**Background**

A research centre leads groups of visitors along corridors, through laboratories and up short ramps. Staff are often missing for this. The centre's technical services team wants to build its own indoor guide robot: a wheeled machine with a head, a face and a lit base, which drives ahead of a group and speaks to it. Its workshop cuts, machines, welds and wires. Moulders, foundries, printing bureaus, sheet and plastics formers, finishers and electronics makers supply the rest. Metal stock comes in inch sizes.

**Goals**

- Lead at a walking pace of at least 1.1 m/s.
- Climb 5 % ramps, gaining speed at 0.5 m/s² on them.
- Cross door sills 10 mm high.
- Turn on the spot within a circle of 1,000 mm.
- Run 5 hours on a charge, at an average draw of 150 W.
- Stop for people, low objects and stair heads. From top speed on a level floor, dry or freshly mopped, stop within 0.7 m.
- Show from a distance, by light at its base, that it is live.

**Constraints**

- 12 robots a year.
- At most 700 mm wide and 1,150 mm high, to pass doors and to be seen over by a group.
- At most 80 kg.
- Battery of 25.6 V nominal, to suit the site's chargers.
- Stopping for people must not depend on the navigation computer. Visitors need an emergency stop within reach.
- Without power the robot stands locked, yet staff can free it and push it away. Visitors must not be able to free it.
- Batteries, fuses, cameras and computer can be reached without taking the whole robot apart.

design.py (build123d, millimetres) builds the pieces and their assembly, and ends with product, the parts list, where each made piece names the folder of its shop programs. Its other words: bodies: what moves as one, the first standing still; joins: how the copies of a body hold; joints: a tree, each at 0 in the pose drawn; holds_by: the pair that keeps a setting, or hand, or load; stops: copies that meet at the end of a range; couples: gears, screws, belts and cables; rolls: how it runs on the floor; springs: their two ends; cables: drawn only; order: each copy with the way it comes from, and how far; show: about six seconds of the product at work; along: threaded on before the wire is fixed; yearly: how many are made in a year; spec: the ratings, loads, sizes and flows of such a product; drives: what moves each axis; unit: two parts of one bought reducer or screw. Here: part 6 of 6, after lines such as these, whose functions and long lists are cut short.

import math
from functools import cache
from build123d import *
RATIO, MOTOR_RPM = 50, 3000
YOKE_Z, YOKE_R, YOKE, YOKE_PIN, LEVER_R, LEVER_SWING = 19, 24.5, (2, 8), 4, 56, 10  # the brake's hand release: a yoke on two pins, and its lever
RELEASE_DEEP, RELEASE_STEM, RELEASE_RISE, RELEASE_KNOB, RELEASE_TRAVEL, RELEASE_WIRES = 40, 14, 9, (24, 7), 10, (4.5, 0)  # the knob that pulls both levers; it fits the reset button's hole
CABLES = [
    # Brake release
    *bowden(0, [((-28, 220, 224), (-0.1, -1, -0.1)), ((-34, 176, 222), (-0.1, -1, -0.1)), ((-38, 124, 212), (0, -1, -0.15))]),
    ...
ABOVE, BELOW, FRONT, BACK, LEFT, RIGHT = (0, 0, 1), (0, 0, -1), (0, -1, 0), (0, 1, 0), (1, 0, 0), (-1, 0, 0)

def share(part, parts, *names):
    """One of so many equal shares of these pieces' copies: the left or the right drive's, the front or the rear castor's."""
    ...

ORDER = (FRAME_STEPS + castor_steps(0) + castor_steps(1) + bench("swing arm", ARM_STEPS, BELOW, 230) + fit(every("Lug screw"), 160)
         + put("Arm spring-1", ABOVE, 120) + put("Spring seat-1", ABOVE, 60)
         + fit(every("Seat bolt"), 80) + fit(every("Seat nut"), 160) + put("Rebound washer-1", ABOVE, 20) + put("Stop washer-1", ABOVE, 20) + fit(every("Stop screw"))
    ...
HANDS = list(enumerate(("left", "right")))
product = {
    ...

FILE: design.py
    "couples": [
        *[{"follows": f"{hand} rotor", "drive": f"{hand} wheel", "ratio": RATIO, "between": share(k, 2, "Reducer input", "Reducer output"), "unit": True} for k, hand in HANDS],
        *[{"follows": f"{hand} brake lever", "drive": "brake release", "ratio": LEVER_SWING / RELEASE_TRAVEL, "cable": True} for _, hand in HANDS],
    ],
    # 0.64 N m x 50 x 0.8 at the wheel; the peak is the gearbox's limit
    "drives": [{"joint": f"{hand} wheel", "by": share(k, 2, "Motor case", "Motor rotor"), "rated": 25, "peak": 44, "speed": 6 * MOTOR_RPM / RATIO, "brake": True} for k, hand in HANDS],
    "rolls": {"along": list(FRONT), "wheels": [["left wheel", "Tyre-1"], ["right wheel", "Tyre-2"], ["front castor wheel", "Castor wheel-1"], ["rear castor wheel", "Castor wheel-2"]]},
    # Supply rails
    #   25.6 V, 40 A, 6 mm2: battery, battery fuse beside its plus pole, plug; feeds the main fuse and the charge fuse
    #   25.6 V, 32 A, 6 mm2: main fuse, main switch, two contactors in series, motor controller (2 x 30 A; a motor takes 10 A rated, 18 A peak); the switch's second pole feeds the auxiliary fuse
    #   25.6 V, 10 A, 1.5 mm2: auxiliary fuse; feeds both converters, the controller's logic, the sensor fuse, and the safety relay with brakes and contactor coils
    #   25.6 V, 2 A, 1.5 mm2: sensor fuse, sensor box; its nine sockets feed the drop sensors (0.15 A in all) through 0.25 mm2, and its trunk takes their signals to nine inputs of the safety relay
    #   12 V, 10 A: computer 3.8 A; interface board 3.2 A, which feeds both scanners and switches the LED strip, both eyes and the fan
    #   5 V, 3 A: router. The board's own 5 V feeds the range sensors; the computer's USB feeds the camera and the thermal sensor, and is the board's data line
    #   Charging, 10 A, 1.5 mm2: socket, charge diode, charge fuse. The diode keeps the socket dead
    # The controller drives each motor, and reads its Hall sensors and one channel of its encoder. It keeps to 1.15 m/s and 0.8 m/s2. The safety relay feeds and reads the other channel.
    # Each scanner has three leads: supply from the board, Ethernet to the router, and its two safe outputs with the choice of field to the safety relay.
    # The relay's own outputs feed both brake coils, both contactor coils and the controller's safe-torque-off input. It tells the computer the state of every input over Ethernet.
    # Safe speed: 1.2 m/s ahead, 0.3 m/s in tight turns, 0.1 m/s in reverse. From 1.15 m/s, with 0.1 s of lag, the robot stands after 0.33 m, or 0.53 m on a mopped floor (friction 0.3).
    # The relay picks the protective fields by speed: 1 m ahead of the bumper at full speed, and never less than 0.15 m round nose and both fender corners. Wider warning fields slow the robot first.
    # The upper scanner's field slopes down to 0.1 m above the floor; the two range sensors in the nose cover the whole path under it, and the interface board holds an input of the relay on while they see it clear, as far as the relay asks by speed over the same lead.
    # The upper drop sensors look 0.67 m ahead of the front castor. They are muted under 0.3 m/s and in turns on the spot, where those in the floor guard the wheels.
    # Protective stop (a field, a bumper, a corner edge, the skirt edge, a drop sensor, the interface board's input off, or the computer's watchdog silent for 0.1 s): torque off, brakes on; the contactors stay closed.
    # It ends by itself 2 s after its cause. While the cause lasts, the relay allows 0.1 m/s against the last direction of travel, so the robot backs off a stair head or a shoe unaided.
    # Emergency stop (stop button, brake release's switch, the bridge in the charger's plug, a broken speed limit, a welded contactor): both contactors open too, until the reset button is pressed.
    # At a reset the first contactor closes, the resistor across the second's switched pole charges the controller with 0.54 A, and the second closes 0.5 s later.
    # A cord's cores go to neighbouring terminals. The cables are tied beside the grommets and along frame, wheel guards and posts, and those to nose and tail have a plug and a service loop;
    # these cores, ties, plugs and loops are left out
    "cables": CABLES,
    # Screws of the drives, wheels and swing arm that have no lock nut go in with threadlocker.
    # Service: the hatch comes off after four screws. Behind it lie the fuses, whose holders cut off the battery, and the knob that opens both brakes without power, so that staff can push the robot.
    # With an angled key under the skirt ring, which stays on, a side panel lifts off, and nose (battery) and tail (controller) slide off past the liner. Wheels, guards and drives come out sideways with the ring lowered.
    # The back of the head comes off after four screws, for cameras, eyes and the neck's plugs; unplugged, head and torso lift off for computer and board.
    "order": ORDER,
    "show": [
        {"light": True, "seconds": 0.5},
        {"move": {"roll": 900, "fan": 1440}, "seconds": 2.5},
        {"move": {"front swivel": 180, "rear swivel": 180}, "seconds": 1},
        {"move": {"roll": 700, "fan": 2880}, "seconds": 2},
    ],
    "spec": {"size": [None, 700, 1150], "grams": 80000, "volts": 25.6, "watts": 150, "run_hours": 5},
}
